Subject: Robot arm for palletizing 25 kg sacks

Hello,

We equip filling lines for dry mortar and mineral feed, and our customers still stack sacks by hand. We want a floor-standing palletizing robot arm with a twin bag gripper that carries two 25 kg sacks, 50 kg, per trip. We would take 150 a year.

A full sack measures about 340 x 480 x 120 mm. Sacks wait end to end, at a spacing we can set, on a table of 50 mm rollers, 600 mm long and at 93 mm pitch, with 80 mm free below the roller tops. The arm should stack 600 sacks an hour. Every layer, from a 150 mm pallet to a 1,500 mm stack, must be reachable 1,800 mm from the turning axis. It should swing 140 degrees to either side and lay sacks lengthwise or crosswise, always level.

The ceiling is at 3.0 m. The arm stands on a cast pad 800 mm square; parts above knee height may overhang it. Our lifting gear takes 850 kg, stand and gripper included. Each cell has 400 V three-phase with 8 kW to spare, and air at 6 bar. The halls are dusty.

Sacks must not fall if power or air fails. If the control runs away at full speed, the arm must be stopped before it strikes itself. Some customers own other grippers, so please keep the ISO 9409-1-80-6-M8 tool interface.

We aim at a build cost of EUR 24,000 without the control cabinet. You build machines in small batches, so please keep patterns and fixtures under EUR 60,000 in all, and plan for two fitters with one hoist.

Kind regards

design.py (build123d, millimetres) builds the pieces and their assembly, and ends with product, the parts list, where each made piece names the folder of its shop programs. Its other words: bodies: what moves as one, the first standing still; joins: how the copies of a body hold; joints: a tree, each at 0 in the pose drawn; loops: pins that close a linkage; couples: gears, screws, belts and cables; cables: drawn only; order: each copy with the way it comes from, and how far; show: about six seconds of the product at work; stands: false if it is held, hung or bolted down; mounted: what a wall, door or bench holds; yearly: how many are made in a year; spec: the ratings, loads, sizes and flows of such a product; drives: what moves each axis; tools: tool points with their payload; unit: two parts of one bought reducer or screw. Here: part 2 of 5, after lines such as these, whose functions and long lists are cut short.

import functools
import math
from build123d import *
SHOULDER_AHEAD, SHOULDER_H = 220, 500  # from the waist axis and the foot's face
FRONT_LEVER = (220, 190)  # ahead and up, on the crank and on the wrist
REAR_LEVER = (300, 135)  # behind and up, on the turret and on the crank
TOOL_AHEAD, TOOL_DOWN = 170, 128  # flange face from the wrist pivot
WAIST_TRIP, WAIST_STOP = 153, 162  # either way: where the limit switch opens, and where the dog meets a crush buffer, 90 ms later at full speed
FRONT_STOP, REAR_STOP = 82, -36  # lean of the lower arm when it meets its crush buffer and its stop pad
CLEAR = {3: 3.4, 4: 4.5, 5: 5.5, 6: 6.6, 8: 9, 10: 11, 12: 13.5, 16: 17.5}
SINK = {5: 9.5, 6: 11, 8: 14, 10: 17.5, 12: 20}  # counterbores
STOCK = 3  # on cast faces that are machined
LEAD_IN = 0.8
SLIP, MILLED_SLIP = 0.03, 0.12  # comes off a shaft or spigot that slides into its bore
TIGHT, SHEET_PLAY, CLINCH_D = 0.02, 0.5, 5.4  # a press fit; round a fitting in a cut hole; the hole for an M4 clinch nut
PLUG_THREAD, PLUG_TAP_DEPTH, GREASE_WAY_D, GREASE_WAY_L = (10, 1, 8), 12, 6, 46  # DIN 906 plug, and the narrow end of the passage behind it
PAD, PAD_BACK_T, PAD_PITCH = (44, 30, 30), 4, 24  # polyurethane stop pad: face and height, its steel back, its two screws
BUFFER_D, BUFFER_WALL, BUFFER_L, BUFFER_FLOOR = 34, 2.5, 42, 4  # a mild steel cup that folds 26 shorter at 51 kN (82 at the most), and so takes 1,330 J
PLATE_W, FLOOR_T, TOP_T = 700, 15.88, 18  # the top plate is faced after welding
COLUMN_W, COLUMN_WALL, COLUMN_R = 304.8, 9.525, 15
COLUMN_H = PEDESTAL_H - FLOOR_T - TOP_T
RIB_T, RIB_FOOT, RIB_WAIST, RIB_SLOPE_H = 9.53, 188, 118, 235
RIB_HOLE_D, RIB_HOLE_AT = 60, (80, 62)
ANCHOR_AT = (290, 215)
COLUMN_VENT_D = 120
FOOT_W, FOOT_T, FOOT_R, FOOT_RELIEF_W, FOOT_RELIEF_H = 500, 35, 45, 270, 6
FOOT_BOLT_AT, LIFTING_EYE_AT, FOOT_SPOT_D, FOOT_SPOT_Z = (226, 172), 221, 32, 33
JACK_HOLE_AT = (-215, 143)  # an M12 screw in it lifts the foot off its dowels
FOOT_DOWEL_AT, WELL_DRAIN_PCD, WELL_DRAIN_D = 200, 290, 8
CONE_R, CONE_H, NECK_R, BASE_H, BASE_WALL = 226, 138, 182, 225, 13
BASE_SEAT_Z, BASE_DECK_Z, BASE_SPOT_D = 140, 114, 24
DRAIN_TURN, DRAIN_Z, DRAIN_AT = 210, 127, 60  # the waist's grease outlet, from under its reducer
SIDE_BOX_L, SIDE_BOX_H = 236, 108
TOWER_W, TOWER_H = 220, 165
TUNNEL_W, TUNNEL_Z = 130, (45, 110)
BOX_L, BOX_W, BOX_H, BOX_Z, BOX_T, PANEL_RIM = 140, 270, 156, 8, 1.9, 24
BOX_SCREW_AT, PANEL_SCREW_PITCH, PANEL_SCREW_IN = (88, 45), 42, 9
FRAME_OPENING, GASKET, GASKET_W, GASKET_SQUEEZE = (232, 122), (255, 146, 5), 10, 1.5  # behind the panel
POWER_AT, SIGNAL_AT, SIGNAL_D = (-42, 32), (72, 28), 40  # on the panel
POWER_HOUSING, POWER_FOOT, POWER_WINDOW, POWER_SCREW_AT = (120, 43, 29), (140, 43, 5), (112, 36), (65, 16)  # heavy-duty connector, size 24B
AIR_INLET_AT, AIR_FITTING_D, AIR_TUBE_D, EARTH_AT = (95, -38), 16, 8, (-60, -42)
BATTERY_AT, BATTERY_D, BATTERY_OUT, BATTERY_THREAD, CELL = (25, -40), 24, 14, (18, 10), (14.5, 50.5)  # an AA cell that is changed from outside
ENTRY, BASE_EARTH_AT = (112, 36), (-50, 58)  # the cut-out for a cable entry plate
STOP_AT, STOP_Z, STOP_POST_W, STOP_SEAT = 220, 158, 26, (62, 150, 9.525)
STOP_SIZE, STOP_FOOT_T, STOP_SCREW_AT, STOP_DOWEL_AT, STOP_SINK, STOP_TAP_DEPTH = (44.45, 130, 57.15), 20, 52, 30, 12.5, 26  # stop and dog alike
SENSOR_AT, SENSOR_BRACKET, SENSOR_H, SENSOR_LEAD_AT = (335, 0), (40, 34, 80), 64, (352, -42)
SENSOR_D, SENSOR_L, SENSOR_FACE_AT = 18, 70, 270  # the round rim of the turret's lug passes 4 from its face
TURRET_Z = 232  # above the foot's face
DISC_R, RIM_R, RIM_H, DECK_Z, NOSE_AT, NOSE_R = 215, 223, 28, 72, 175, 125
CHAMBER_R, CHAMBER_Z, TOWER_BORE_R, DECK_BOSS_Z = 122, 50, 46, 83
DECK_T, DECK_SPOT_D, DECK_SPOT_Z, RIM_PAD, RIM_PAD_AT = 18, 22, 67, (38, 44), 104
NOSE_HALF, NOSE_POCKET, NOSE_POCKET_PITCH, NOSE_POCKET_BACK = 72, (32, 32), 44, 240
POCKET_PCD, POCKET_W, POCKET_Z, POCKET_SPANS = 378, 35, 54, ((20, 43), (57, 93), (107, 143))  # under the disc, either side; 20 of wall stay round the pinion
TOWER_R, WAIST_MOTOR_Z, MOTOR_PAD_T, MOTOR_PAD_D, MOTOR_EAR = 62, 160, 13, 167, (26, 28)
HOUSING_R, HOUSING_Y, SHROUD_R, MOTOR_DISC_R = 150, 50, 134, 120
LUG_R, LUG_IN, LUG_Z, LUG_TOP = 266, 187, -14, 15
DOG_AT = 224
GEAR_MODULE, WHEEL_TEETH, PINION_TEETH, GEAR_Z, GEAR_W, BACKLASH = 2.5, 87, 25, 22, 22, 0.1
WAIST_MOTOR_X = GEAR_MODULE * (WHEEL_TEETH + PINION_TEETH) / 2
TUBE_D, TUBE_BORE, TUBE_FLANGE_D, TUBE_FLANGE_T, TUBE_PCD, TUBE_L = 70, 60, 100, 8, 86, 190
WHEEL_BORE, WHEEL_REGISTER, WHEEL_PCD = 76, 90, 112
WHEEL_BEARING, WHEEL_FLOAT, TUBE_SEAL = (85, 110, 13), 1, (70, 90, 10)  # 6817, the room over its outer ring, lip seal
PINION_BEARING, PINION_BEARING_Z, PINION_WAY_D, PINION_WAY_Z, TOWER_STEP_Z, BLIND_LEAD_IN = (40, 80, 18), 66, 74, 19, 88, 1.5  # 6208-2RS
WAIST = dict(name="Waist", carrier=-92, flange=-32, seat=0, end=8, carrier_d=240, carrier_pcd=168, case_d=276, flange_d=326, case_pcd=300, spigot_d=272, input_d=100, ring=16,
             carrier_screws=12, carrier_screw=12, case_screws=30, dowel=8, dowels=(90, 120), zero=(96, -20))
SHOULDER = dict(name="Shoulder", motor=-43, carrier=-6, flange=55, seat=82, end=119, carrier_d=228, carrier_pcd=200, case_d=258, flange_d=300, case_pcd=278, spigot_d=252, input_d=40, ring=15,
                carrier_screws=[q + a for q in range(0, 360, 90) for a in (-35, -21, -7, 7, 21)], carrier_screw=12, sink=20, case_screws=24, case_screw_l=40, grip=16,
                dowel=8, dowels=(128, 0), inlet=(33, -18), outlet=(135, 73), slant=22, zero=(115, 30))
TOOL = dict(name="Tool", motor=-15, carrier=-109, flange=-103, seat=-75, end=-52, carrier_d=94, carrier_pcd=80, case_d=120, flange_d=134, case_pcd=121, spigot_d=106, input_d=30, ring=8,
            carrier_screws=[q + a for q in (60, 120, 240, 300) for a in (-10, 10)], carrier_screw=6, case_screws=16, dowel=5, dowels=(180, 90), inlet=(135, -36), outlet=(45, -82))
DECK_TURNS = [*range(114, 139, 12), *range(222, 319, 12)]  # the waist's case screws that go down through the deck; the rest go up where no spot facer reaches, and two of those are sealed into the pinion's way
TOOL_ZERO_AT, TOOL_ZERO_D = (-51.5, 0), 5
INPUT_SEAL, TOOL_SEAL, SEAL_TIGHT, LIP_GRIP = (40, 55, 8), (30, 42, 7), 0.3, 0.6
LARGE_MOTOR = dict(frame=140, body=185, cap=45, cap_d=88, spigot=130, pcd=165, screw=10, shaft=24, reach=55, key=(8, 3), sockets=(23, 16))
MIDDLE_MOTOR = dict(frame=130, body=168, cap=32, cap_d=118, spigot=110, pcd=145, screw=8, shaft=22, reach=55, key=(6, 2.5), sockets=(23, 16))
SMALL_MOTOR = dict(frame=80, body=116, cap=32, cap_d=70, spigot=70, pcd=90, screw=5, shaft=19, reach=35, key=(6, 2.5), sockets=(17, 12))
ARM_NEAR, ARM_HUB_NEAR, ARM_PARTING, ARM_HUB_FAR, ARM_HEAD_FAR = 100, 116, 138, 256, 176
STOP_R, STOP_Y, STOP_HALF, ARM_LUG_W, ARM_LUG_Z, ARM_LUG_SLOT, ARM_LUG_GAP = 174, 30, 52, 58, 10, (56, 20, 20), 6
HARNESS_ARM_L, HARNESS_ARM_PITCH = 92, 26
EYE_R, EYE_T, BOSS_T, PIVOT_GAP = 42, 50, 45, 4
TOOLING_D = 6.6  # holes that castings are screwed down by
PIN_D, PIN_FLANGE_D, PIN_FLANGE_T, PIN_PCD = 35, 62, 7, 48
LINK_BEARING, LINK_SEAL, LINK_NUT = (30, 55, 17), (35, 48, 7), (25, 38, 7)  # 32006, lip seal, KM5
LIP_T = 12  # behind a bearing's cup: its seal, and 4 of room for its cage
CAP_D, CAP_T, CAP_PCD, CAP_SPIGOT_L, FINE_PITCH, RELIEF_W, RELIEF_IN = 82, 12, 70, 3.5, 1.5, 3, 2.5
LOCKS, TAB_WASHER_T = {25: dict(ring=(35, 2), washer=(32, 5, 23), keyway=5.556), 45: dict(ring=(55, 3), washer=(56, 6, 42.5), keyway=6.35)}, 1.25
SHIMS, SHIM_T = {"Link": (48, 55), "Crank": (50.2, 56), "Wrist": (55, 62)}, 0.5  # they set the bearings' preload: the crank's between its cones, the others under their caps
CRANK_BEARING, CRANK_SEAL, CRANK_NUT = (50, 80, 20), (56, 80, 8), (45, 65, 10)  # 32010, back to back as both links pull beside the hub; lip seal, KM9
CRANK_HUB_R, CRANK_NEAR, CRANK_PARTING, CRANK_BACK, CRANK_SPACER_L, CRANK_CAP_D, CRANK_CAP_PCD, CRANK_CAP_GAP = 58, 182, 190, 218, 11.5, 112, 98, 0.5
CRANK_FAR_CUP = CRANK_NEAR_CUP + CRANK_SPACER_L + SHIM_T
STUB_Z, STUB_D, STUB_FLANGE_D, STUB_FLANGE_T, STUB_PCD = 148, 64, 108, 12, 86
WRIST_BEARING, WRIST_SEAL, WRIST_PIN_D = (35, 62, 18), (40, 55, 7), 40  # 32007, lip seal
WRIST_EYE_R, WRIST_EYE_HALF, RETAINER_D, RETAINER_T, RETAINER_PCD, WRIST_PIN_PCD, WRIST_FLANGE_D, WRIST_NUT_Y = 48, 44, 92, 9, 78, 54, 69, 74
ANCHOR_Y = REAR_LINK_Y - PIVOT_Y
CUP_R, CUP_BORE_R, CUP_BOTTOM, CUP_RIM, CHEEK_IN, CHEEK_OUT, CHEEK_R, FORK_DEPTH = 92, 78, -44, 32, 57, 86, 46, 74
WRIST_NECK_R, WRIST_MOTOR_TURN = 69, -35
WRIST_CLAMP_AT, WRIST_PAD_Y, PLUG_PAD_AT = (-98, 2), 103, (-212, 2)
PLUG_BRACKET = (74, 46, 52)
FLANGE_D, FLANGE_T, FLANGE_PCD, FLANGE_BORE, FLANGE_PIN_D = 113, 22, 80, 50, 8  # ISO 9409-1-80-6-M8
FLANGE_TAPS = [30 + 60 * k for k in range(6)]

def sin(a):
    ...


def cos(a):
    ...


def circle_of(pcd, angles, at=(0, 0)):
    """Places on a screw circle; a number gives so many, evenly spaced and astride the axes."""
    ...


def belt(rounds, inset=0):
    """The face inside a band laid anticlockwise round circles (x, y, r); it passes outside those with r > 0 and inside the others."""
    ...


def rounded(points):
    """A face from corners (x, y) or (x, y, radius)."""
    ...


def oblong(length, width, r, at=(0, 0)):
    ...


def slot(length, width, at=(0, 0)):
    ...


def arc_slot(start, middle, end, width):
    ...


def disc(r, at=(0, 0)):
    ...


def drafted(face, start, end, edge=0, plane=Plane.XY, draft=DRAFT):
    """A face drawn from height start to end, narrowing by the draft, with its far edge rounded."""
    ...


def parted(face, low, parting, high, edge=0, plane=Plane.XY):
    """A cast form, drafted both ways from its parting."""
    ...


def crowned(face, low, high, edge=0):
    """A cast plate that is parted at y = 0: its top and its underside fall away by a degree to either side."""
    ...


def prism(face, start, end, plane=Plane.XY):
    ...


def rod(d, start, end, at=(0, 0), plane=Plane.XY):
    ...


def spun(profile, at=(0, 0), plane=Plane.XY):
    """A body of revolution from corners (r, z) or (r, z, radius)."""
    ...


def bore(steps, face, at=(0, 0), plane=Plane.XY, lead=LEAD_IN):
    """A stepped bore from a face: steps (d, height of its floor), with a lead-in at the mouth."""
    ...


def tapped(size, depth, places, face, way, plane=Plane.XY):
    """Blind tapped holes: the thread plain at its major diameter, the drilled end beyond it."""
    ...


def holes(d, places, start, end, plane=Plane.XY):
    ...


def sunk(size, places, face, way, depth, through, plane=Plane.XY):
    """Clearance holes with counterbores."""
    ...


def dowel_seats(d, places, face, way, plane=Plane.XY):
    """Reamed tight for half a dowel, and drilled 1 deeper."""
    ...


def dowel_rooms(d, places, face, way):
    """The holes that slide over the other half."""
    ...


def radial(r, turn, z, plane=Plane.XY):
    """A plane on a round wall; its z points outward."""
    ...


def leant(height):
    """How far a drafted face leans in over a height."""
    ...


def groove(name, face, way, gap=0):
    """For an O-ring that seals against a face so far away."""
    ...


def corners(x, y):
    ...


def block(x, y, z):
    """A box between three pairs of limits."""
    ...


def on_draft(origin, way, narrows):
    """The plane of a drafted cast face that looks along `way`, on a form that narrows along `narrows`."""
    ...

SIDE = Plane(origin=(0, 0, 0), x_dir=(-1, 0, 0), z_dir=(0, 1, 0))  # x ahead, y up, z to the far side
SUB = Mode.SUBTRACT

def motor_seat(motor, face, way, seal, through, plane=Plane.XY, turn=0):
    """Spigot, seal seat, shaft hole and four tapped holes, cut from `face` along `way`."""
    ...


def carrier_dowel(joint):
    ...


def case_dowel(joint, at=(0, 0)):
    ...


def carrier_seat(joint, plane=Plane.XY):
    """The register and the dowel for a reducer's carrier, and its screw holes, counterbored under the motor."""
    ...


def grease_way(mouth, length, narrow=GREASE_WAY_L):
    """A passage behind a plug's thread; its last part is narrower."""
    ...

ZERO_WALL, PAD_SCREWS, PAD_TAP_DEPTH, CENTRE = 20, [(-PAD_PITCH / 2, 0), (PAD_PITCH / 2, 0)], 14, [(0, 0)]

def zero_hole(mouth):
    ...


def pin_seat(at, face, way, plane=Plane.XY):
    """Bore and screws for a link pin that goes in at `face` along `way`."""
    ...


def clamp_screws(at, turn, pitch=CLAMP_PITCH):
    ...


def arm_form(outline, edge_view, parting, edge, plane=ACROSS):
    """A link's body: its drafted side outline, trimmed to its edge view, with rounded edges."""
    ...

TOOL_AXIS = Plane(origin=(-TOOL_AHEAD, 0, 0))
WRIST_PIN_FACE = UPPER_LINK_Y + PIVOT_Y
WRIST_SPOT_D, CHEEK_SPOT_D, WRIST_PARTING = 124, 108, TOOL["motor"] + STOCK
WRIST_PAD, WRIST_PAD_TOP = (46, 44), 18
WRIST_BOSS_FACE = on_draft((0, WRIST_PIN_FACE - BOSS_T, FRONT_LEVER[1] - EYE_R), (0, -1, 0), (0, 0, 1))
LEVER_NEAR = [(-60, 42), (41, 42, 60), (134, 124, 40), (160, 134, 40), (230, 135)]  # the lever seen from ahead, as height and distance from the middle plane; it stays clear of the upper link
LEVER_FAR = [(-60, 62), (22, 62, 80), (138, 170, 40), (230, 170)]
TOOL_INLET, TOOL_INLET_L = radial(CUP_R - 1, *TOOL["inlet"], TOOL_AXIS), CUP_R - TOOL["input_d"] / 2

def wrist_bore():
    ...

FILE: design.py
def wrist_fork():
    """Two cheeks; their ends are fullest at the parting."""
    cheek = belt([(0, 0, CHEEK_R), (-13, WRIST_PARTING, 34), (TOOL_AHEAD - 20, CUP_BOTTOM + 22, 20), (TOOL_AHEAD - 20, CUP_RIM - 22, 20), (70, CUP_RIM + 58, -60)])
    with BuildPart() as fork:
        add(prism(cheek, -100, 100, SIDE))
        add(parted(oblong(500, 2 * (CHEEK_OUT + STOCK), 0), -60, WRIST_PARTING, 60), mode=Mode.INTERSECT)
        fillet([rim for side in fork.faces() if abs(side.normal_at().Y) > 0.9 for rim in side.edges() if abs(rim.center().Z - WRIST_PARTING) > 0.1], 5)
        for mouth in (WRIST_PARTING - 60, WRIST_PARTING + 60):
            add(drafted(oblong(2 * (FORK_DEPTH + leant(60)), 2 * (CHEEK_IN + leant(60)), 14), mouth, WRIST_PARTING), mode=SUB)
    return fork.part


@functools.cache
def wrist_casting():
    """It is parted at the floor of its cup, and drafted up and down from there; the lever and its boss are drafted to the far side, for a cover core."""
    rim, centre = rounded([(-120, CUP_RIM), (-8, CUP_RIM, 90), (62, 74, 90), (100, 118), (100, 260), (-120, 260)]), (-TOOL_AHEAD, 0)
    with BuildPart() as wrist:
        add(drafted(disc(CUP_R, centre), WRIST_PARTING, CUP_BOTTOM, 7))
        add(drafted(disc(CUP_R, centre), WRIST_PARTING, 125, draft=1))
        add(drafted(oblong(40, 30, 4, (-196, 88)), 70, 104, 2))  # fills the notch between cup and lever
        add(prism(rim, -150, 150, Plane(origin=(*centre, 0), x_dir=(cos(117), sin(117), 0), z_dir=(sin(117), -cos(117), 0))), mode=SUB)
        add(drafted(disc(WRIST_NECK_R + 1, centre), CUP_BOTTOM + 5, TOOL["seat"] - STOCK))
        add(wrist_fork())
        add(SIDE * arm_form(belt([(190, 10, 34), (197, 182, 16), (140, 15, 30)]), rounded(LEVER_NEAR + LEVER_FAR[::-1]), 41, 7, Plane.YZ))
        for outline, far in ((disc(EYE_R + 1, FRONT_LEVER), WRIST_PIN_FACE + STOCK), (belt([(193, FRONT_LEVER[1], 17), (193, 146, 19)]), 158)):  # the boss, and its heel that runs down into the lever
            add(drafted(outline, WRIST_PIN_FACE - BOSS_T - 1, far, plane=SIDE).split(WRIST_BOSS_FACE, Keep.BOTTOM))
        for x, _ in (WRIST_CLAMP_AT, PLUG_PAD_AT):
            add(drafted(oblong(*WRIST_PAD, 4, (x, WRIST_PAD[1] / 2 - WRIST_PAD_Y - STOCK)), WRIST_PARTING, WRIST_PAD_TOP, 3))
        add(wrist_bore(), mode=SUB)
        add(drafted(disc(TOOL["spigot_d"] / 2 - STOCK, centre), TOOL["seat"] - STOCK - 1, TOOL["end"] + 1 - STOCK, 3), mode=SUB)
    return wrist.part


def make_wrist_housing():
    with BuildPart() as wrist:
        add(wrist_casting())
        add(rod(WRIST_SPOT_D, TOOL["motor"], TOOL["motor"] + STOCK + 1, plane=TOOL_AXIS), mode=SUB)
        add(motor_seat(SMALL_MOTOR, TOOL["motor"], -1, TOOL_SEAL, TOOL["end"] - 1, TOOL_AXIS, WRIST_MOTOR_TURN), mode=SUB)
        add(rod(2 * WRIST_NECK_R + 8, TOOL["seat"] - 10, TOOL["seat"], plane=TOOL_AXIS), mode=SUB)
        add(bore([(TOOL["spigot_d"], TOOL["end"] + 1)], TOOL["seat"], plane=TOOL_AXIS), mode=SUB)
        add(tapped(5, 13, circle_of(TOOL["case_pcd"], TOOL["case_screws"]), TOOL["seat"], 1, TOOL_AXIS), mode=SUB)
        add(dowel_seats(TOOL["dowel"], case_dowel(TOOL), TOOL["seat"], 1, TOOL_AXIS), mode=SUB)
        add(grease_way(TOOL_INLET, TOOL_INLET_L), mode=SUB)
        for way in (-1, 1):
            add(rod(CHEEK_SPOT_D, way * CHEEK_OUT, way * (CHEEK_OUT + 10), plane=SIDE), mode=SUB)
        add(bore([(WRIST_PIN_D, CHEEK_OUT)], -CHEEK_OUT, plane=SIDE), mode=SUB)
        add(tapped(6, 12, circle_of(WRIST_PIN_PCD, 4), -CHEEK_OUT, 1, SIDE), mode=SUB)
        add(bore([(LINK_BEARING[1], WRIST_NUT_Y - 2)], CHEEK_OUT, plane=SIDE), mode=SUB)
        add(tapped(5, 12, circle_of(CAP_PCD, 4), CHEEK_OUT, -1, SIDE), mode=SUB)
        add(rod(2 * EYE_R + 6, WRIST_PIN_FACE, WRIST_PIN_FACE + 10, FRONT_LEVER, SIDE), mode=SUB)
        add(pin_seat(FRONT_LEVER, WRIST_PIN_FACE, -1, SIDE), mode=SUB)
        for x, z in (WRIST_CLAMP_AT, PLUG_PAD_AT):
            add(prism(oblong(WRIST_PAD[0] + 4, 40, 0, (-x, z)), -WRIST_PAD_Y - 10, -WRIST_PAD_Y, SIDE), mode=SUB)
            add(tapped(6, 13, clamp_screws((-x, z), 0, HARNESS_ARM_PITCH), -WRIST_PAD_Y, 1, SIDE), mode=SUB)
    return wrist.part


# ================================================================ pedestal
def eight(x, y):
    """Two places at each corner of a square."""
    return corners(x, y) + corners(y, x)


ANCHORS, FOOT_BOLTS, FOOT_DOWELS = eight(*ANCHOR_AT), eight(*FOOT_BOLT_AT), corners(FOOT_DOWEL_AT, FOOT_DOWEL_AT)[::2]
COLUMN_CORNER = (COLUMN_W / 2 - COLUMN_R) * math.sqrt(2) + COLUMN_R


def plate(outline, thickness, round_holes=(), windows=()):
    """A flat cut piece: its outline, holes (d, places) and windows."""
    with BuildPart() as flat:
        with BuildSketch():
            add(outline)
            for d, places in round_holes:
                with Locations(*places):
                    Circle(d / 2, mode=SUB)
            for window in windows:
                add(window, mode=SUB)
        extrude(amount=thickness)
    return flat.part


def make_floor_plate():
    return plate(oblong(PLATE_W, PLATE_W, 4), FLOOR_T, [(18, ANCHORS)])


def make_top_plate():
    with BuildPart() as top:
        add(plate(oblong(PLATE_W, PLATE_W, 4), TOP_T, [(16, FOOT_BOLTS), (COLUMN_VENT_D, [(0, 0)])]))
        add(dowel_seats(12, FOOT_DOWELS, TOP_T, -1), mode=SUB)
    return top.part


def make_column():
    with BuildPart() as column:
        with BuildSketch():
            RectangleRounded(COLUMN_W, COLUMN_W, COLUMN_R)
            RectangleRounded(COLUMN_W - 2 * COLUMN_WALL, COLUMN_W - 2 * COLUMN_WALL, COLUMN_R - COLUMN_WALL, mode=SUB)
        extrude(amount=COLUMN_H)
    return column.part


def make_rib():
    outline = rounded([(0, 0), (RIB_FOOT, 0), (RIB_WAIST, RIB_SLOPE_H, 20), (RIB_WAIST, COLUMN_H - RIB_SLOPE_H, 20), (RIB_FOOT, COLUMN_H), (0, COLUMN_H)])
    return plate(outline, RIB_T, [(RIB_HOLE_D, [RIB_HOLE_AT, (RIB_HOLE_AT[0], COLUMN_H - RIB_HOLE_AT[1])])])


# ================================================================ base
BASE_REAR = Plane(origin=(FOOT_W / 2, 0, BOX_Z + BOX_H / 2), x_dir=(0, 1, 0), z_dir=(1, 0, 0))
TUNNEL_AT = (0, sum(TUNNEL_Z) / 2 - BASE_REAR.origin.Z)
LIFTING_EYES = corners(LIFTING_EYE_AT, LIFTING_EYE_AT)
BASE_SCREWS = circle_of(WAIST["carrier_pcd"], WAIST["carrier_screws"])
STOP_SCREWS, STOP_DOWELS = ([(0, -y), (0, y)] for y in (STOP_SCREW_AT, STOP_DOWEL_AT))
STOP_PLANE, STOP_SEAT_AT = Plane(origin=(STOP_AT, 0, STOP_Z)), (STOP_AT + 5, 0)
WELL_DRAINS, BASE_ZERO = circle_of(WELL_DRAIN_PCD, 4), radial(NECK_R, WAIST["zero"][0], TURRET_Z + WAIST["zero"][1])
DRAIN_MOUTH, DRAIN_RISER = radial(NECK_R + 7, DRAIN_TURN, DRAIN_Z), circle_of(2 * DRAIN_AT, [DRAIN_TURN])
DRAIN_L = NECK_R + 7 - DRAIN_AT + GREASE_WAY_D
BASE_FLOOR_Z, TUBE_Z = BASE_SEAT_Z + 6, BASE_SEAT_Z - TUBE_FLANGE_T - 6


@functools.cache
def base_skin():
    cone = [(0, FOOT_T - 5), (CONE_R + 8, FOOT_T - 5), (CONE_R + 8, FOOT_T - 1), (CONE_R - 1, FOOT_T + 1, 6), (NECK_R + 2, CONE_H, 30), (NECK_R, BASE_H, 3), (0, BASE_H)]
    with BuildPart() as skin:
        add(drafted(oblong(FOOT_W, FOOT_W, FOOT_R), -STOCK, FOOT_T, 5))
        add(spun(cone))
        add(drafted(oblong(SIDE_BOX_L, FOOT_W - 2, 8), FOOT_RELIEF_H, SIDE_BOX_H, 6))
        add(drafted(oblong(200, TOWER_W + 6, 8, (FOOT_W / 2 - 70, 0)), FOOT_RELIEF_H, TOWER_H, 6))
        add(block((FOOT_W / 2, FOOT_W), (-200, 200), (-10, 200)), mode=SUB)
        add(drafted(disc(NECK_R - BASE_WALL + 1), BASE_H + 1, BASE_FLOOR_Z, 8), mode=SUB)
    return skin.part


@functools.cache
def base_room():
    with BuildPart() as room:
        add(spun([(0, -40), (CONE_R - BASE_WALL, -40), (CONE_R - BASE_WALL, FOOT_T - 5, 20), (NECK_R - BASE_WALL + 9, BASE_DECK_Z, 12), (0, BASE_DECK_Z)]))
        add(drafted(oblong(SIDE_BOX_L - 2 * BASE_WALL, FOOT_W - 2 * BASE_WALL, 8), -40, SIDE_BOX_H - BASE_WALL, 6))
        for size in ((FOOT_RELIEF_W, FOOT_W + 20), (FOOT_W + 20, FOOT_RELIEF_W)):
            add(prism(oblong(*size, 4), -40, FOOT_RELIEF_H))
        add(prism(oblong(TUNNEL_W, TUNNEL_Z[1] - TUNNEL_Z[0], 15, TUNNEL_AT), -100, 10, BASE_REAR))
        add(rod(TUBE_BORE - 8, 0, BASE_FLOOR_Z + 1))
    return room.part


def make_base():
    with BuildPart() as base:
        add(base_skin())
        add(base_room(), mode=SUB)
        add(block((-300, 300), (-300, 300), (-10, 0)), mode=SUB)
        add(bore([(WAIST["carrier_d"], BASE_SEAT_Z), (TUBE_FLANGE_D, TUBE_Z), (TUBE_BORE, BASE_DECK_Z - 1)], BASE_FLOOR_Z, lead=0.01), mode=SUB)
        add(groove("Tube", TUBE_Z, -1), mode=SUB)
        add(holes(CLEAR[12], BASE_SCREWS, BASE_DECK_Z - 1, BASE_FLOOR_Z), mode=SUB)
        add(holes(BASE_SPOT_D, BASE_SCREWS, BASE_DECK_Z - 1, BASE_DECK_Z + 1), mode=SUB)
        add(dowel_seats(WAIST["dowel"], carrier_dowel(WAIST), BASE_SEAT_Z, -1), mode=SUB)
        add(holes(WELL_DRAIN_D, WELL_DRAINS, BASE_DECK_Z - 1, BASE_FLOOR_Z + 1), mode=SUB)
        add([grease_way(DRAIN_MOUTH, DRAIN_L), zero_hole(BASE_ZERO)], mode=SUB)
        add(holes(GREASE_WAY_D - 1, DRAIN_RISER, DRAIN_Z, BASE_FLOOR_Z), mode=SUB)
        add(dowel_rooms(12, FOOT_DOWELS, 0, 1), mode=SUB)
        add(holes(5, circle_of(TUBE_PCD, 4), BASE_DECK_Z - 1, BASE_FLOOR_Z), mode=SUB)
        add(holes(CLEAR[16], FOOT_BOLTS, -1, FOOT_T + 1), mode=SUB)
        add(holes(12, [*LIFTING_EYES, JACK_HOLE_AT], -1, FOOT_T + 1), mode=SUB)
        add(holes(FOOT_SPOT_D, FOOT_BOLTS + LIFTING_EYES, FOOT_SPOT_Z, FOOT_T + 1), mode=SUB)
        add(prism(oblong(*STOP_SEAT, STOP_SEAT_AT), STOP_Z, TOWER_H + 1), mode=SUB)
        add(tapped(12, STOP_TAP_DEPTH, STOP_SCREWS, 0, -1, STOP_PLANE), mode=SUB)
        add(dowel_seats(16, STOP_DOWELS, 0, -1, STOP_PLANE), mode=SUB)
        add(tapped(6, 12, [*corners(*BOX_SCREW_AT), BASE_EARTH_AT], 0, -1, BASE_REAR), mode=SUB)
    return base.part


BUFFER_FACES = [Plane(origin=(0, way * STOP_POST_W / 2, STOP_SIZE[2] - BUFFER_D / 2), x_dir=(1, 0, 0), z_dir=(0, way, 0)) for way in (-1, 1)]


def stop_block(post):
    """A post of this outline on a long foot, with two sunk screws and two dowels."""
    with BuildPart() as stop:
        Box(*STOP_SIZE[:2], STOP_FOOT_T, align=(Align.CENTER, Align.CENTER, Align.MIN))
        add(prism(post, 0, STOP_SIZE[2]))
        add(sunk(12, STOP_SCREWS, STOP_FOOT_T, -1, STOP_SINK, STOP_FOOT_T), mode=SUB)
        add(holes(16 + TIGHT, STOP_DOWELS, 0, STOP_FOOT_T), mode=SUB)
    return stop.part


def make_waist_stop():
    """Its post carries a crush buffer on either side."""
    with BuildPart() as stop:
        add(stop_block(oblong(STOP_SIZE[0], STOP_POST_W, 0)))
        add(holes(6, CENTRE, 0, -STOP_POST_W, BUFFER_FACES[0]), mode=SUB)
    return stop.part


DOG_TAPER = 180 - WAIST_STOP
DOG_HALF = (DOG_AT * sin(DOG_TAPER) - STOP_POST_W / 2 - BUFFER_L) / cos(DOG_TAPER)


def dog_flank(x):
    return DOG_HALF - x * sin(DOG_TAPER) / cos(DOG_TAPER)


def make_waist_dog():
    """Its tooth is a wedge, wider toward the outside (-x), so that its flanks meet the buffers flat."""
    end = STOP_SIZE[0] / 2
    return stop_block(rounded([(-end, -dog_flank(-end)), (end, -dog_flank(end)), (end, dog_flank(end)), (-end, dog_flank(-end))]))


# ================================================================ turret
SHOULDER_PLANE = SIDE.shift_origin((-SHOULDER_AHEAD, 0, SHOULDER_H - TURRET_Z))
MOTOR_TOWER = Plane(origin=(WAIST_MOTOR_X, 0, 0))
TURRET_ANCHOR = (-REAR_LEVER[0], REAR_LEVER[1])
DOG_PLANE, DOG_SLOT_W, LUG_HALF = Plane(origin=(-DOG_AT, 0, LUG_Z + STOP_FOOT_T)), STOP_SIZE[0] + 1, LUG_R * sin(180 - WAIST_TRIP)
DECK_SCREWS = circle_of(WAIST["case_pcd"], DECK_TURNS)
UNDER_SCREWS, UNDER_TAP_DEPTH = [at for at in circle_of(WAIST["case_pcd"], WAIST["case_screws"]) if all(math.dist(at, other) > 1 for other in DECK_SCREWS)], 21
POCKETS = [(way * start, way * end) for way in (-1, 1) for start, end in POCKET_SPANS]
GREASE_PLUGS = [(-20, -96), (-50, 90)]  # the waist's inlet and its vent
SHOULDER_INLET, SHOULDER_INLET_L = radial(HOUSING_R, *SHOULDER["inlet"], SHOULDER_PLANE), HOUSING_R - SHOULDER["input_d"] / 2
SHOULDER_ZERO = radial(HOUSING_R, *SHOULDER["zero"], SHOULDER_PLANE)
DROP = DECK_Z - 10 - SHOULDER_PLANE.origin.Z  # from the shoulder's axis to where web, ribs and post begin in the deck
POST_FOOT, POST_TOP, POST_BACK, POST_Y = Vector(-222, DROP), Vector(-268, TURRET_ANCHOR[1]), -370, (ANCHOR_Y + 10, ANCHOR_Y + BOSS_T - 2)  # the anchor post's front edge, its back and its faces
POST_RISE = SHOULDER_PLANE.from_local_coords(POST_TOP) - SHOULDER_PLANE.from_local_coords(POST_FOOT)
POST_FRONT = POST_RISE.cross(Vector(0, 1, 0)).normalized()

TURRET_CLAMP_AT = SHOULDER_PLANE.from_local_coords(POST_FOOT + Vector(0, 0, POST_Y[0] + 14)) + POST_RISE * 0.3 - POST_FRONT * leant(14)
TURRET_CLAMP_FACE = Plane(origin=TURRET_CLAMP_AT, x_dir=POST_RISE, z_dir=on_draft(TURRET_CLAMP_AT, POST_FRONT, (0, 1, 0)).z_dir)


def leaning(lean):
    """The lower arm's frame at a lean, in the turret's coordinates."""
    return Plane(origin=SHOULDER_PLANE.origin, x_dir=(-sin(lean), 0, cos(lean)), z_dir=(0, 1, 0))


LUG_TIP, LUG_SIDES = STOP_R + 22, (-24, HOUSING_Y - 1)
# The lugs on the shoulder housing: the lean at which each is met, its side of the arm, its face, the fillet from there into the housing, its near and far side, its tip's depth and where its back ends.
# The front one bears its buffer's 82 kN on a strut down to the deck, and the rear one the shoulder's peak torque on its deep back
STOP_LUGS = ((FRONT_STOP, -1, STOP_HALF + BUFFER_L, 20, LUG_SIDES, 44, (50, 168)), (REAR_STOP, 1, STOP_HALF + PAD[2], 14, LUG_SIDES, 44, (20, 141)))
SHOULDER_BUFFER_FACE = Plane(leaning(FRONT_STOP).location * on_draft((STOP_R, -STOP_HALF - BUFFER_L, STOP_Y), (0, 1, 0), (0, 0, 1)).location)


def stop_lug(lean, way, face, r, sides, depth, root):
    face -= leant(STOP_Y)
    blend = (math.sqrt((HOUSING_R + r) ** 2 - (face - r) ** 2), face - r, -r)
    rounds = [(60, 40, 72), blend, (LUG_TIP - 3, face + 3, 3), (LUG_TIP - 0.6 * depth, face + depth / 2, depth / 2), (*root, 6)]
    return parted(belt([(x, way * y, r) for x, y, r in rounds][::way]), sides[0], 0, sides[1], plane=leaning(lean))


def gusset(foot, top, thickness, reach):
    """A rib on the web's near side, from `foot` in the deck, where it stands out by `reach`, to `top` on the housing."""
    low, high = (SHOULDER_PLANE.origin.Z + at[1] for at in (foot, top))
    with BuildPart() as rib:
        add(drafted(belt([(*at, thickness / 2) for at in (foot, top)]), 0, -reach - 1, plane=SHOULDER_PLANE, draft=1))
        add(prism(rounded([(-1, low), (-1, high), (-30, high), (-reach, DECK_Z - 2), (-reach, low)]), -500, 500, Plane.YZ), mode=Mode.INTERSECT)
    return rib.part


def nose_pockets(start):
    """Three pockets between the nose's ribs, from `start` ahead of the waist's axis."""
    middle = (LUG_TOP + DECK_Z - DECK_T) / 2 + 1
    return [drafted(oblong(*NOSE_POCKET, 5, (k * NOSE_POCKET_PITCH, middle)), -start, -NOSE_POCKET_BACK, 4, Plane.YZ) for k in (-1, 0, 1)]


def pocket_arc(start, end):
    """A slot between the screw circle and the disc's rim."""
    return arc_slot(*circle_of(POCKET_PCD, (start, (start + end) / 2, end)), POCKET_W)


@functools.cache
def turret_skin():
    """The outside. It is parted at y = 0, and drafted from there to the near and the far side."""
    near, (ear_w, ear_t), pad_top = SHOULDER["motor"], MOTOR_EAR, WAIST_MOTOR_Z + STOCK + 1.5
    with BuildPart() as turret:
        add(spun([(0, -STOCK), (166, -STOCK), (168, 0), (RIM_R - 4, 0), (RIM_R, 4, 3), (RIM_R, RIM_H - 1, 5), (DISC_R - 1, RIM_H + 3, 2), (DISC_R - 1, DECK_Z - 11), (0, DECK_Z - 11)]))
        add(crowned(belt([(0, 0, DISC_R), (-NOSE_AT, 0, NOSE_R)]), DECK_Z - DECK_T, DECK_Z, 5))
        add(spun([(0, DECK_Z - 6), (59, DECK_Z - 6), (55, DECK_BOSS_Z - 4, 3), (30, DECK_BOSS_Z), (0, DECK_BOSS_Z)]))
        add(drafted(oblong(*RIM_PAD, 4, (-RIM_PAD_AT, RIM_H + 14)), -150, -RIM_R, plane=SIDE) & rod(2 * RIM_R - 4, 0, DECK_Z))
        lug = (disc(LUG_R) & oblong(LUG_R, 2 * LUG_HALF, 0, (-LUG_IN - LUG_R / 2, 0))).face()
        lug = parted(lug.fillet_2d(4, lug.vertices().filter_by(lambda corner: abs(corner.Y) > 1)), -30, 0, 30)
        add(lug & crowned(disc(LUG_R + 1), LUG_Z - STOCK - 1.5, LUG_TOP))
        add(parted(rounded([(160, 8), (250, 8), (280, DECK_Z - 12), (160, DECK_Z - 12)]), -NOSE_HALF, 0, NOSE_HALF, 3, SIDE))
        add(drafted(disc(HOUSING_R), 0, near + 7, 9, SHOULDER_PLANE, 1))
        add(drafted(disc(HOUSING_R), 0, HOUSING_Y, 3, SHOULDER_PLANE, 1))
        add(drafted(disc(MOTOR_DISC_R + 2), near + 8, near - STOCK, plane=SHOULDER_PLANE, draft=12))
        add(parted(rounded([(118, -40), (-130, -10), (-128, -110, 80), (-152, DROP), (72, DROP), (76, -140, 60)]), near + 18, 0, HOUSING_Y - 22, 8, SHOULDER_PLANE))
        add([gusset((42, DROP), (104, -88), 18, 76), gusset((-85, DROP), (-85, -100), 16, 72)])
        add([stop_lug(*lug) for lug in STOP_LUGS])
        add(parted(rounded([(30, -204), (LUG_TIP - 22, -133), (LUG_TIP - 22, -105), (100, -105)]), -21, 0, 22, plane=leaning(FRONT_STOP)))
        add(spun([(0, DECK_Z - 6), (TOWER_R + 7, DECK_Z - 6), (TOWER_R + 7, DECK_Z - 3), (TOWER_R, DECK_Z + 3, 5), (TOWER_R, WAIST_MOTOR_Z - 5), (0, WAIST_MOTOR_Z - 5)], plane=MOTOR_TOWER))
        add(MOTOR_TOWER * crowned(oblong(132, 132, 24).rotate(Axis.Z, 45), WAIST_MOTOR_Z - MOTOR_PAD_T - 1.5, pad_top))
        add(MOTOR_TOWER * crowned(slot(MOTOR_PAD_D - 3, ear_w), WAIST_MOTOR_Z - ear_t, WAIST_MOTOR_Z - 5))
        add(parted(oblong(ear_w + 2, ear_t - 4, 6, (-WAIST_MOTOR_X, WAIST_MOTOR_Z - ear_t / 2 - 3)), 2 - MOTOR_PAD_D / 2, 0, MOTOR_PAD_D / 2 - 2, 3, SIDE))
        add(drafted(rounded([(POST_BACK, DROP), (POST_FOOT.X, DROP), (POST_TOP.X, POST_TOP.Y), (-332, TURRET_ANCHOR[1]), (POST_BACK + 2, 20, 300)]), *POST_Y, 6, SHOULDER_PLANE))
        add(drafted(disc(EYE_R + 0.5, TURRET_ANCHOR), POST_Y[0] + 2, ANCHOR_Y - STOCK, plane=SHOULDER_PLANE))
        add(drafted(disc(EYE_R + 0.5, TURRET_ANCHOR), POST_Y[0] + 2, ANCHOR_Y + BOSS_T, 3, SHOULDER_PLANE))
        add(drafted(disc(SHROUD_R), HOUSING_Y + 1, SHOULDER["carrier"] + 7, 3, SHOULDER_PLANE), mode=SUB)
    return turret.part


def turret_rooms():
    """What cores form: the gear chamber with the cable tube's way and the pockets round it, the motor's tower, and the nose's pockets."""
    chamber = [spun([(0, -10), (CHAMBER_R + 2, -10), (CHAMBER_R, CHAMBER_Z - STOCK, 5), (0, CHAMBER_Z - STOCK)]), drafted(disc(TUBE_D / 2 - 2.5), CHAMBER_Z - STOCK - 1, DECK_BOSS_Z + 1)]
    tower = bore([(2 * TOWER_BORE_R, TOWER_STEP_Z), (PINION_WAY_D, PINION_WAY_Z)], WAIST_MOTOR_Z + 10, plane=MOTOR_TOWER, lead=0.01)
    return chamber + [drafted(pocket_arc(*sorted(span)), -STOCK - 1, POCKET_Z, 8) for span in POCKETS], [tower], nose_pockets(284)


@functools.cache
def turret_casting():
    with BuildPart() as turret:
        add(turret_skin())
        for room in turret_rooms():
            add(room, mode=SUB)
    return turret.part


WHEEL_SEAT_Z = CHAMBER_Z + WHEEL_BEARING[2] + WHEEL_FLOAT
TUBE_SEAL_Z = WHEEL_SEAT_Z + 2


def make_turret():
    with BuildPart() as turret:
        add(turret_casting())
        add(rod(WAIST["flange_d"] + 14, -10, 0), mode=SUB)
        add(bore([(WAIST["spigot_d"], WAIST["end"] + 1)], 0), mode=SUB)
        add(bore([(WHEEL_BEARING[1], WHEEL_SEAT_Z), (WHEEL_BEARING[1] - 8, TUBE_SEAL_Z - 1), (TUBE_SEAL[1], TUBE_SEAL_Z + TUBE_SEAL[2]), (TUBE_D + 4, DECK_BOSS_Z + 1)], CHAMBER_Z - STOCK, lead=BLIND_LEAD_IN), mode=SUB)
        add(holes(CLEAR[12], DECK_SCREWS, -5, DECK_Z + 1), mode=SUB)
        add(holes(DECK_SPOT_D, DECK_SCREWS + GREASE_PLUGS, DECK_SPOT_Z, DECK_Z + 1), mode=SUB)
        add(tapped(12, UNDER_TAP_DEPTH, UNDER_SCREWS, 0, 1), mode=SUB)
        add(dowel_seats(WAIST["dowel"], case_dowel(WAIST), 0, 1), mode=SUB)
        add(block((-LUG_R - 5, 5 - LUG_IN), (-LUG_HALF - 5, LUG_HALF + 5), (LUG_Z - 10, LUG_Z)), mode=SUB)
        add(prism(slot(STOP_SIZE[1] + DOG_SLOT_W + 1, DOG_SLOT_W).rotate(Axis.Z, 90), -STOP_FOOT_T - 1, 0, DOG_PLANE), mode=SUB)  # its closed ends leave the lug's rim whole for the limit switch
        add(tapped(12, STOP_TAP_DEPTH, STOP_SCREWS, 0, 1, DOG_PLANE), mode=SUB)
        add(dowel_seats(16, STOP_DOWELS, 0, 1, DOG_PLANE), mode=SUB)
        add(rod(MOTOR_PAD_D, WAIST_MOTOR_Z, WAIST_MOTOR_Z + 10, plane=MOTOR_TOWER), mode=SUB)
        add(motor_seat(MIDDLE_MOTOR, WAIST_MOTOR_Z, -1, None, None, MOTOR_TOWER, 45), mode=SUB)
        add(bore([(PINION_BEARING[1], PINION_BEARING_Z - 1)], TOWER_STEP_Z, plane=MOTOR_TOWER, lead=BLIND_LEAD_IN), mode=SUB)
        add(rod(2 * MOTOR_DISC_R + 8, SHOULDER["motor"] - 40, SHOULDER["motor"], plane=SHOULDER_PLANE), mode=SUB)
        add(motor_seat(LARGE_MOTOR, SHOULDER["motor"], 1, INPUT_SEAL, SHOULDER["carrier"] + 8, SHOULDER_PLANE), mode=SUB)
        add(carrier_seat(SHOULDER, SHOULDER_PLANE), mode=SUB)
        add(rod(2 * EYE_R + 6, ANCHOR_Y - 10, ANCHOR_Y, TURRET_ANCHOR, SHOULDER_PLANE), mode=SUB)
        add(pin_seat(TURRET_ANCHOR, ANCHOR_Y, 1, SHOULDER_PLANE), mode=SUB)
        add(tapped(6, 12, CENTRE, 0, -1, SHOULDER_BUFFER_FACE), mode=SUB)
        add(holes(10, GREASE_PLUGS, CHAMBER_Z - 10, DECK_Z + 1), mode=SUB)
        add([grease_way(SHOULDER_INLET, SHOULDER_INLET_L), zero_hole(SHOULDER_ZERO)], mode=SUB)
        add(tapped(6, 12, clamp_screws((0, 0), 0), 0, -1, TURRET_CLAMP_FACE), mode=SUB)
    return turret.part


# ================================================================ turned pieces: outside and inside as corners (r, z), both with z rising
def turned(outside, inside=None):
    with BuildPart() as piece:
        with BuildSketch(Plane.XZ):
            add(rounded([*outside, *(inside[::-1] if inside else [(0, outside[-1][1]), (0, outside[0][1])])]))
        revolve(axis=Axis.Z)
    return piece.part


def step_up(d, start, end, lead=LEAD_IN):
    """A diameter from start to end, with a lead-in at its end."""
    return [(d / 2, start), (d / 2, end - lead), (d / 2 - lead, end)]


def flange_of(d, start, end):
    return [(d / 2 - LEAD_IN, start), (d / 2, start + LEAD_IN), (d / 2, end)]


def threaded_end(d, start, end):
    """A relief and a fine thread for a lock nut."""
    root = d / 2 - 1.2
    return [(root, start), (root, start + RELIEF_W), *step_up(d, start + RELIEF_W, end, 1)]


def keyway_of(d, profile):
    """For a tab washer, along a pin's thread: its width, its floor's distance from the axis, and the middle of its round end."""
    width = LOCKS[d]["keyway"]
    return width, LOCKS[d]["washer"][2] - d / 2 - 0.3, profile[-5][1] + width / 2 + 0.2


def keyway(d, profile):
    (width, floor, start), end = keyway_of(d, profile), profile[-1][1] + d
    return prism(belt([(0, start, width / 2), (0, end, width / 2)]), floor, d / 2 + 1, Plane.YZ)


def bored(d, start, end):
    return [(d / 2 + LEAD_IN, start), (d / 2, start + LEAD_IN), (d / 2, end - LEAD_IN), (d / 2 + LEAD_IN, end)]


PIN_SHOULDER = BOSS_T + PIVOT_GAP + LIP_T
PIN_NUT_Z = PIN_SHOULDER + 2 * LINK_BEARING[2]
PIN_L = PIN_NUT_Z + 12
LINK_PIN = [*flange_of(PIN_FLANGE_D, -PIN_FLANGE_T, 0), *step_up(PIN_D - SLIP, 0, PIN_SHOULDER), *step_up(LINK_BEARING[0], PIN_SHOULDER, PIN_NUT_Z - RELIEF_IN), *threaded_end(LINK_NUT[0], PIN_NUT_Z - RELIEF_IN, PIN_L)]


def make_link_pin():
    with BuildPart() as pin:
        add(turned(LINK_PIN))
        add(keyway(LINK_NUT[0], LINK_PIN), mode=SUB)
        add(holes(CLEAR[6], circle_of(PIN_PCD, 4), -PIN_FLANGE_T, 0), mode=SUB)
    return pin.part


def cap_outside(d, bearing, thickness):
    """A cap lies on z = 0; its spigot presses the bearing's cup through a shim, but the crank's only covers."""
    return [*flange_of(d, -thickness, 0), *step_up(bearing[1] - 2 * SLIP, 0, CAP_SPIGOT_L)]


CAP_ROOM_D, CAP_ROOM, CAP_SINK = LINK_BEARING[1] - 7, 9.5, 5
CRANK_CAP_ROOM_D, CRANK_CAP_ROOM, CRANK_CAP_T = CRANK_BEARING[1] - 8, 13.5, 16.5


def cap(outside, room_d, room, screws):
    with BuildPart() as lid:
        add(turned(outside))
        add(rod(room_d, -room, CAP_SPIGOT_L), mode=SUB)
        add(sunk(5, screws, outside[0][1], 1, CAP_SINK, -outside[0][1]), mode=SUB)
    return lid.part


PIVOT_CAP = cap_outside(CAP_D, LINK_BEARING, CAP_T)
CRANK_CAP = cap_outside(CRANK_CAP_D, CRANK_BEARING, CRANK_CAP_T)
RETAINER = cap_outside(RETAINER_D, WRIST_BEARING, RETAINER_T)


def make_pivot_cap():
    return cap(PIVOT_CAP, CAP_ROOM_D, CAP_ROOM, circle_of(CAP_PCD, 4))


def make_crank_cap():
    return cap(CRANK_CAP, CRANK_CAP_ROOM_D, CRANK_CAP_ROOM, circle_of(CRANK_CAP_PCD, 6))


def make_wrist_retainer():
    return cap(RETAINER, WRIST_SEAL[1], RETAINER_T, circle_of(RETAINER_PCD, 4))


STUB_SHOULDER = CRANK_NEAR + LIP_T - STUB_Z
STUB_NUT_Z = CRANK_FAR_CUP + CRANK_BEARING[2] - STUB_Z
STUB_L = STUB_NUT_Z + 16
CRANK_STUB = [*flange_of(STUB_FLANGE_D, -STUB_FLANGE_T, 0), *step_up(STUB_D - SLIP, 0, ARM_HEAD_FAR - STUB_Z), *step_up(CRANK_SEAL[0], ARM_HEAD_FAR - STUB_Z, STUB_SHOULDER),
              *step_up(CRANK_BEARING[0], STUB_SHOULDER, STUB_NUT_Z - RELIEF_IN), *threaded_end(CRANK_NUT[0], STUB_NUT_Z - RELIEF_IN, STUB_L)]


def make_crank_stub():
    with BuildPart() as stub:
        add(turned(CRANK_STUB))
        add(keyway(CRANK_NUT[0], CRANK_STUB), mode=SUB)
        add(holes(CLEAR[8], circle_of(STUB_PCD, 8), -STUB_FLANGE_T, 0), mode=SUB)
    return stub.part


WRIST_NEAR_BEARING = -WRIST_EYE_HALF + CAP_SPIGOT_L + SHIM_T
WRIST_FAR_BEARING = WRIST_EYE_HALF - LIP_T
WRIST_SHAFT_L = CHEEK_OUT + WRIST_NUT_Y + 12
WRIST_SHAFT = [*flange_of(WRIST_FLANGE_D, -PIN_FLANGE_T, 0), *step_up(WRIST_PIN_D - SLIP, 0, CHEEK_OUT + WRIST_NEAR_BEARING), *step_up(WRIST_BEARING[0], CHEEK_OUT + WRIST_NEAR_BEARING, CHEEK_OUT + WRIST_FAR_BEARING - 1),
               *step_up(30 - SLIP, CHEEK_OUT + WRIST_FAR_BEARING - 1, CHEEK_OUT + WRIST_NUT_Y - RELIEF_IN), *threaded_end(LINK_NUT[0], CHEEK_OUT + WRIST_NUT_Y - RELIEF_IN, WRIST_SHAFT_L)]


def make_wrist_shaft():
    with BuildPart() as shaft:
        add(turned(WRIST_SHAFT))
        add(keyway(LINK_NUT[0], WRIST_SHAFT), mode=SUB)
        add(holes(CLEAR[6], circle_of(WRIST_PIN_PCD, 4), -PIN_FLANGE_T, 0), mode=SUB)
    return shaft.part


# Bore, outside, length
CRANK_SPACER = (*SHIMS["Crank"], CRANK_SPACER_L)
WRIST_SPACER = (WRIST_BEARING[0] + 0.2, 44, WRIST_FAR_BEARING - WRIST_NEAR_BEARING - 2 * WRIST_BEARING[2])
WRIST_SLEEVE = (30, WRIST_PIN_D - SLIP, WRIST_NUT_Y - WRIST_FAR_BEARING)
CENTRING_RING = (36, FLANGE_BORE - SLIP, 12)


def ring_profiles(inside, outside, length):
    return [*flange_of(outside, 0, length - LEAD_IN), (outside / 2 - LEAD_IN, length)], bored(inside, 0, length)


def make_crank_spacer():
    return turned(*ring_profiles(*CRANK_SPACER))


def make_wrist_spacer():
    return turned(*ring_profiles(*WRIST_SPACER))


def make_wrist_sleeve():
    return turned(*ring_profiles(*WRIST_SLEEVE))


def make_centring_ring():
    return turned(*ring_profiles(*CENTRING_RING))


# The thinned mouth starts the first fold, and keeps the peak low.
CRUSH_BUFFER = [*flange_of(BUFFER_D, 0, BUFFER_L - 1.2), (BUFFER_D / 2 - 1.2, BUFFER_L)]
BUFFER_INSIDE = [(CLEAR[6] / 2, 0), (CLEAR[6] / 2, BUFFER_FLOOR), (BUFFER_D / 2 - BUFFER_WALL, BUFFER_FLOOR), (BUFFER_D / 2 - BUFFER_WALL, BUFFER_L)]


def make_crush_buffer():
    return turned(CRUSH_BUFFER, BUFFER_INSIDE)


CABLE_TUBE = [*flange_of(TUBE_FLANGE_D - 2 * SLIP, 0, TUBE_FLANGE_T), *step_up(TUBE_D, TUBE_FLANGE_T, TUBE_L, 1.5)]


def make_cable_tube():
    with BuildPart() as tube:
        add(turned(CABLE_TUBE, bored(TUBE_BORE, 0, TUBE_L)))
        add(holes(CLEAR[5], circle_of(TUBE_PCD, 4), 0, TUBE_FLANGE_T), mode=SUB)
    return tube.part


FLANGE_REGISTER = TOOL["carrier"] + TOOL_DOWN
FLANGE_SINK = 8
TOOL_FLANGE = ring_profiles(FLANGE_BORE, FLANGE_D, FLANGE_T)[0]
TOOL_FLANGE_BORE = [*bored(FLANGE_BORE, 0, 6)[:2], (FLANGE_BORE / 2, 6), (20, 6), (20, FLANGE_REGISTER), (TOOL["carrier_d"] / 2, FLANGE_REGISTER), *bored(TOOL["carrier_d"], 0, FLANGE_T)[2:]]


def make_tool_flange():
    with BuildPart() as flange:
        add(turned(TOOL_FLANGE, TOOL_FLANGE_BORE))
        add(holes(8, circle_of(FLANGE_PCD, FLANGE_TAPS), 0, FLANGE_T), mode=SUB)
        add(sunk(6, circle_of(TOOL["carrier_pcd"], TOOL["carrier_screws"]), 0, 1, FLANGE_SINK, FLANGE_REGISTER), mode=SUB)
        add(holes(FLANGE_PIN_D, [(FLANGE_PCD / 2, 0)], 0, FLANGE_T), mode=SUB)
        add(holes(TOOL["dowel"] - TIGHT, carrier_dowel(TOOL), 0, FLANGE_T), mode=SUB)
        add(rod(TOOL_ZERO_D, 0, FLANGE_T, TOOL_ZERO_AT), mode=SUB)
    return flange.part


# ================================================================ waist gears
def gear_face(teeth):
    """Involute teeth at 20 degrees, the first centred on +x."""
    pitch_r = GEAR_MODULE * teeth / 2
    base, tip, root = pitch_r * cos(20), pitch_r + GEAR_MODULE, pitch_r - 1.25 * GEAR_MODULE
    involute = lambda r: math.degrees(math.sqrt(max((r / base) ** 2 - 1, 0)) - math.acos(min(base / r, 1)))
    half = lambda r: 90 / teeth - math.degrees(BACKLASH / 2 / pitch_r) + involute(pitch_r) - involute(r)
    start, edges = max(base, root), []
    for k in range(teeth):
        at = lambda r, side, more=0: Vector(r * cos(360 * (k + more) / teeth + side * half(r)), r * sin(360 * (k + more) / teeth + side * half(r)))
        radii = (start, (start + tip) / 2, tip)
        edges += [Edge.make_line(at(root, -1), at(start, -1))] if start > root else []
        edges += [Edge.make_three_point_arc(*(at(r, -1) for r in radii)), Edge.make_line(at(tip, -1), at(tip, 1)), Edge.make_three_point_arc(*(at(r, 1) for r in radii[::-1]))]
        edges += [Edge.make_line(at(start, 1), at(root, 1))] if start > root else []
        edges += [Edge.make_line(at(root, 1), at(root, -1, 1))]
    return Face(Wire(edges))


WHEEL_SHOULDER = CHAMBER_Z - GEAR_Z
WHEEL_L, WHEEL_SINK, WHEEL_HOLES = WHEEL_SHOULDER + WHEEL_BEARING[2], 7, circle_of(176, (0, 120, 240))
WHEEL_HUB = [(WHEEL_BEARING[0] / 2 + 4, GEAR_W), (WHEEL_BEARING[0] / 2 + 4, WHEEL_SHOULDER), *step_up(WHEEL_BEARING[0] + TIGHT, WHEEL_SHOULDER, WHEEL_L)]
WHEEL_INSIDE = [*bored(WHEEL_REGISTER, 0, 5)[:2], (WHEEL_REGISTER / 2, 5), (WHEEL_BORE / 2, 5), *bored(WHEEL_BORE, 0, WHEEL_L)[2:]]


def make_centre_gear():
    with BuildPart() as gear:
        extrude(gear_face(WHEEL_TEETH), GEAR_W, dir=(0, 0, 1))
        add(turned(WHEEL_HUB))
        add(turned(WHEEL_INSIDE), mode=SUB)
        add(sunk(6, circle_of(WHEEL_PCD, 6), GEAR_W, -1, WHEEL_SINK, GEAR_W), mode=SUB)
        add(holes(TOOLING_D, WHEEL_HOLES, 0, GEAR_W), mode=SUB)
    return gear.part


PINION_W, PINION_NECK_D, PINION_HUB_D, PINION_BORE_L = GEAR_W + 2, 48, 38, 32
PINION_L = WAIST_MOTOR_Z - GEAR_Z + 1 - MIDDLE_MOTOR["reach"] + PINION_BORE_L
PINION_SEAT = (PINION_BEARING_Z - GEAR_Z + 1, PINION_BEARING_Z - GEAR_Z + 3 + PINION_BEARING[2])
PINION_HUB = [*step_up(PINION_NECK_D, PINION_W, PINION_SEAT[0]), *(((PINION_BEARING[0] + TIGHT) / 2, z) for z in PINION_SEAT), *step_up(PINION_HUB_D, PINION_SEAT[1] + 3, PINION_L)]
PINION_SINK, RUN_OUT_D, RUN_OUT_W = 30, 28.4, 4  # the keyway is slotted into a groove at the floor of the motor's bore
PINION_INSIDE = [(SINK[8] / 2, 0), (SINK[8] / 2, PINION_SINK), (CLEAR[8] / 2, PINION_SINK), (CLEAR[8] / 2, PINION_L - PINION_BORE_L), (MIDDLE_MOTOR["shaft"] / 2, PINION_L - PINION_BORE_L), *bored(MIDDLE_MOTOR["shaft"], 0, PINION_L)[2:]]
KEY_W, KEYWAY_TO = MIDDLE_MOTOR["key"][0], MIDDLE_MOTOR["shaft"] / 2 + MIDDLE_MOTOR["key"][1] + 0.3


def make_waist_pinion():
    with BuildPart() as pinion:
        extrude(gear_face(PINION_TEETH), PINION_W, dir=(0, 0, 1))
        add(turned(PINION_HUB))
        add(turned(PINION_INSIDE), mode=SUB)
        add(rod(RUN_OUT_D, PINION_L - PINION_BORE_L, PINION_L - PINION_BORE_L + RUN_OUT_W), mode=SUB)
        add(block((0, KEYWAY_TO), (-KEY_W / 2, KEY_W / 2), (PINION_L - PINION_BORE_L + RUN_OUT_W / 2, PINION_L)), mode=SUB)
    return pinion.part


# ================================================================ folded sheet: a floor on z = 0 with flanges (side, height, angle) bent up from it
SIDES = {"+x": 0, "+y": 90, "-x": 180, "-y": 270}


def bend_radius(thickness):
    return math.ceil(thickness * 1.3)


def flange_plane(size, thickness, side, angle=90):
    """A flange's outer face: x runs up it from the end of its bend, z points into the sheet."""
    r, turn = bend_radius(thickness) + thickness, SIDES[side]
    flat = size[turn % 180 // 90] / 2 - r
    upright = Plane(origin=(flat + r * sin(angle), 0, r - r * cos(angle)), x_dir=(cos(angle), 0, sin(angle)), z_dir=(-sin(angle), 0, cos(angle)))
    return Plane(Rot(0, 0, turn) * upright.location)


def wall_plane(size, thickness, side):
    """An upright flange's outer face, with x counted from the floor's underside."""
    face = flange_plane(size, thickness, side)
    return face.shift_origin(face.from_local_coords((-bend_radius(thickness) - thickness, 0, 0)))


def floor_limits(size, thickness, flanges):
    """How far the flat floor reaches toward each side."""
    bent = [side for side, *_ in flanges]
    return {side: size[turn % 180 // 90] / 2 - (bend_radius(thickness) + thickness) * (side in bent) for side, turn in SIDES.items()}


def flange_span(limits, side):
    order = list(SIDES)
    return -limits[order[order.index(side) - 1]], limits[order[(order.index(side) + 1) % 4]]


def folded(size, thickness, flanges, cuts=(), windows=()):
    """cuts: (side or None for the floor, d, places); places on a flange count up it from the floor's underside, and along it."""
    limits, inner = floor_limits(size, thickness, flanges), bend_radius(thickness)
    with BuildPart() as sheet:
        add(block((-limits["-x"], limits["+x"]), (-limits["-y"], limits["+y"]), (0, thickness)))
        for side, height, angle in flanges:
            span, turn = flange_span(limits, side), Rot(0, 0, SIDES[side])
            edge = turn * Face(Wire.make_polygon([(limits[side], y, z) for y, z in ((span[0], 0), (span[1], 0), (span[1], thickness), (span[0], thickness))]))
            add(Solid.revolve(edge, angle, Axis((limits[side], 0, inner + thickness), (0, -1, 0)).located(turn)))
            add(flange_plane(size, thickness, side, angle) * block((0, height - inner - thickness), span, (0, thickness)))
        for side, d, places in cuts:
            add(holes(d, places, 0, thickness, wall_plane(size, thickness, side) if side else Plane.XY), mode=SUB)
        for window in windows:
            add(prism(window, 0, thickness), mode=SUB)
    return sheet.part


PANEL_SCREWS = [k * PANEL_SCREW_PITCH for k in (-1, 0, 1)]
SENSOR_SCREWS = [(-5, -8), (-5, 8)]
SENSOR_NUTS = [(SENSOR_AT[0] - FOOT_W / 2 - x, -SENSOR_AT[1] + y) for x, y in SENSOR_SCREWS]
BOX_SIDE_HOLES, PANEL_NUTS = ([(up - PANEL_SCREW_IN, v) for v in PANEL_SCREWS] for up in (BOX_L, PANEL_RIM))
BOX_INSIDE, PANEL_Z = (BOX_W - 2 * BOX_T, BOX_H - 2 * BOX_T), BOX_L - PANEL_RIM
GASKET_Z = PANEL_Z - GASKET[2] + GASKET_SQUEEZE
# The box is a channel of back, roof and floor, with two sides and a frame welded in tight all round. The panel is pushed onto the frame's gasket, and screwed by its flanges outside it.
CONNECTOR_BOX = dict(size=(BOX_INSIDE[0], BOX_H), thickness=BOX_T, flanges=[(side, BOX_L, 90) for side in ("+y", "-y")], windows=[oblong(*ENTRY, 3, TUNNEL_AT)],
                     cuts=[(None, CLEAR[6], [*corners(*BOX_SCREW_AT), BASE_EARTH_AT]), ("+y", CLINCH_D, SENSOR_NUTS), ("+y", 8, [(SENSOR_LEAD_AT[0] - FOOT_W / 2, -SENSOR_LEAD_AT[1])])])
POWER_SCREWS = [(POWER_AT[0] + x, POWER_AT[1] + y) for x, y in corners(*POWER_SCREW_AT)]
PANEL_HOLES = [(CLINCH_D, POWER_SCREWS), (SIGNAL_D + SHEET_PLAY, [SIGNAL_AT]), (AIR_FITTING_D + SHEET_PLAY, [AIR_INLET_AT]), (BATTERY_D + SHEET_PLAY, [BATTERY_AT]), (6, [EARTH_AT])]
CONNECTOR_PANEL = dict(size=(BOX_INSIDE[0] - 0.4, BOX_INSIDE[1] - 1), thickness=BOX_T, flanges=[(side, PANEL_RIM, 90) for side in ("+x", "-x")], windows=[oblong(*POWER_WINDOW, 2, (POWER_AT[0], -POWER_AT[1]))],
                       cuts=[*((None, d, [(x, -y) for x, y in places]) for d, places in PANEL_HOLES), *((side, CLINCH_D, PANEL_NUTS) for side in ("+x", "-x"))])
LIGHT_T = 3.04

SENSOR_ANGLE = dict(size=SENSOR_BRACKET[:2], thickness=LIGHT_T, flanges=[("+x", SENSOR_BRACKET[2], 90)], cuts=[(None, CLEAR[4], SENSOR_SCREWS), ("+x", SENSOR_D + SHEET_PLAY, [(SENSOR_H, 0)])])
PLUG_SCREWS, PLUG_D, PLUG_X, PLUG_OUT = [(x, -6) for x in (-HARNESS_ARM_PITCH / 2, HARNESS_ARM_PITCH / 2)], 20, (-16, 18), 32
PLUG_ANGLE = dict(size=PLUG_BRACKET[:2], thickness=LIGHT_T, flanges=[("+y", PLUG_BRACKET[2], 90)],
                  cuts=[(None, CLEAR[6], PLUG_SCREWS), ("+y", PLUG_D + SHEET_PLAY, [(PLUG_OUT, -PLUG_X[0])]), ("+y", AIR_FITTING_D + SHEET_PLAY, [(PLUG_OUT, -PLUG_X[1])])])
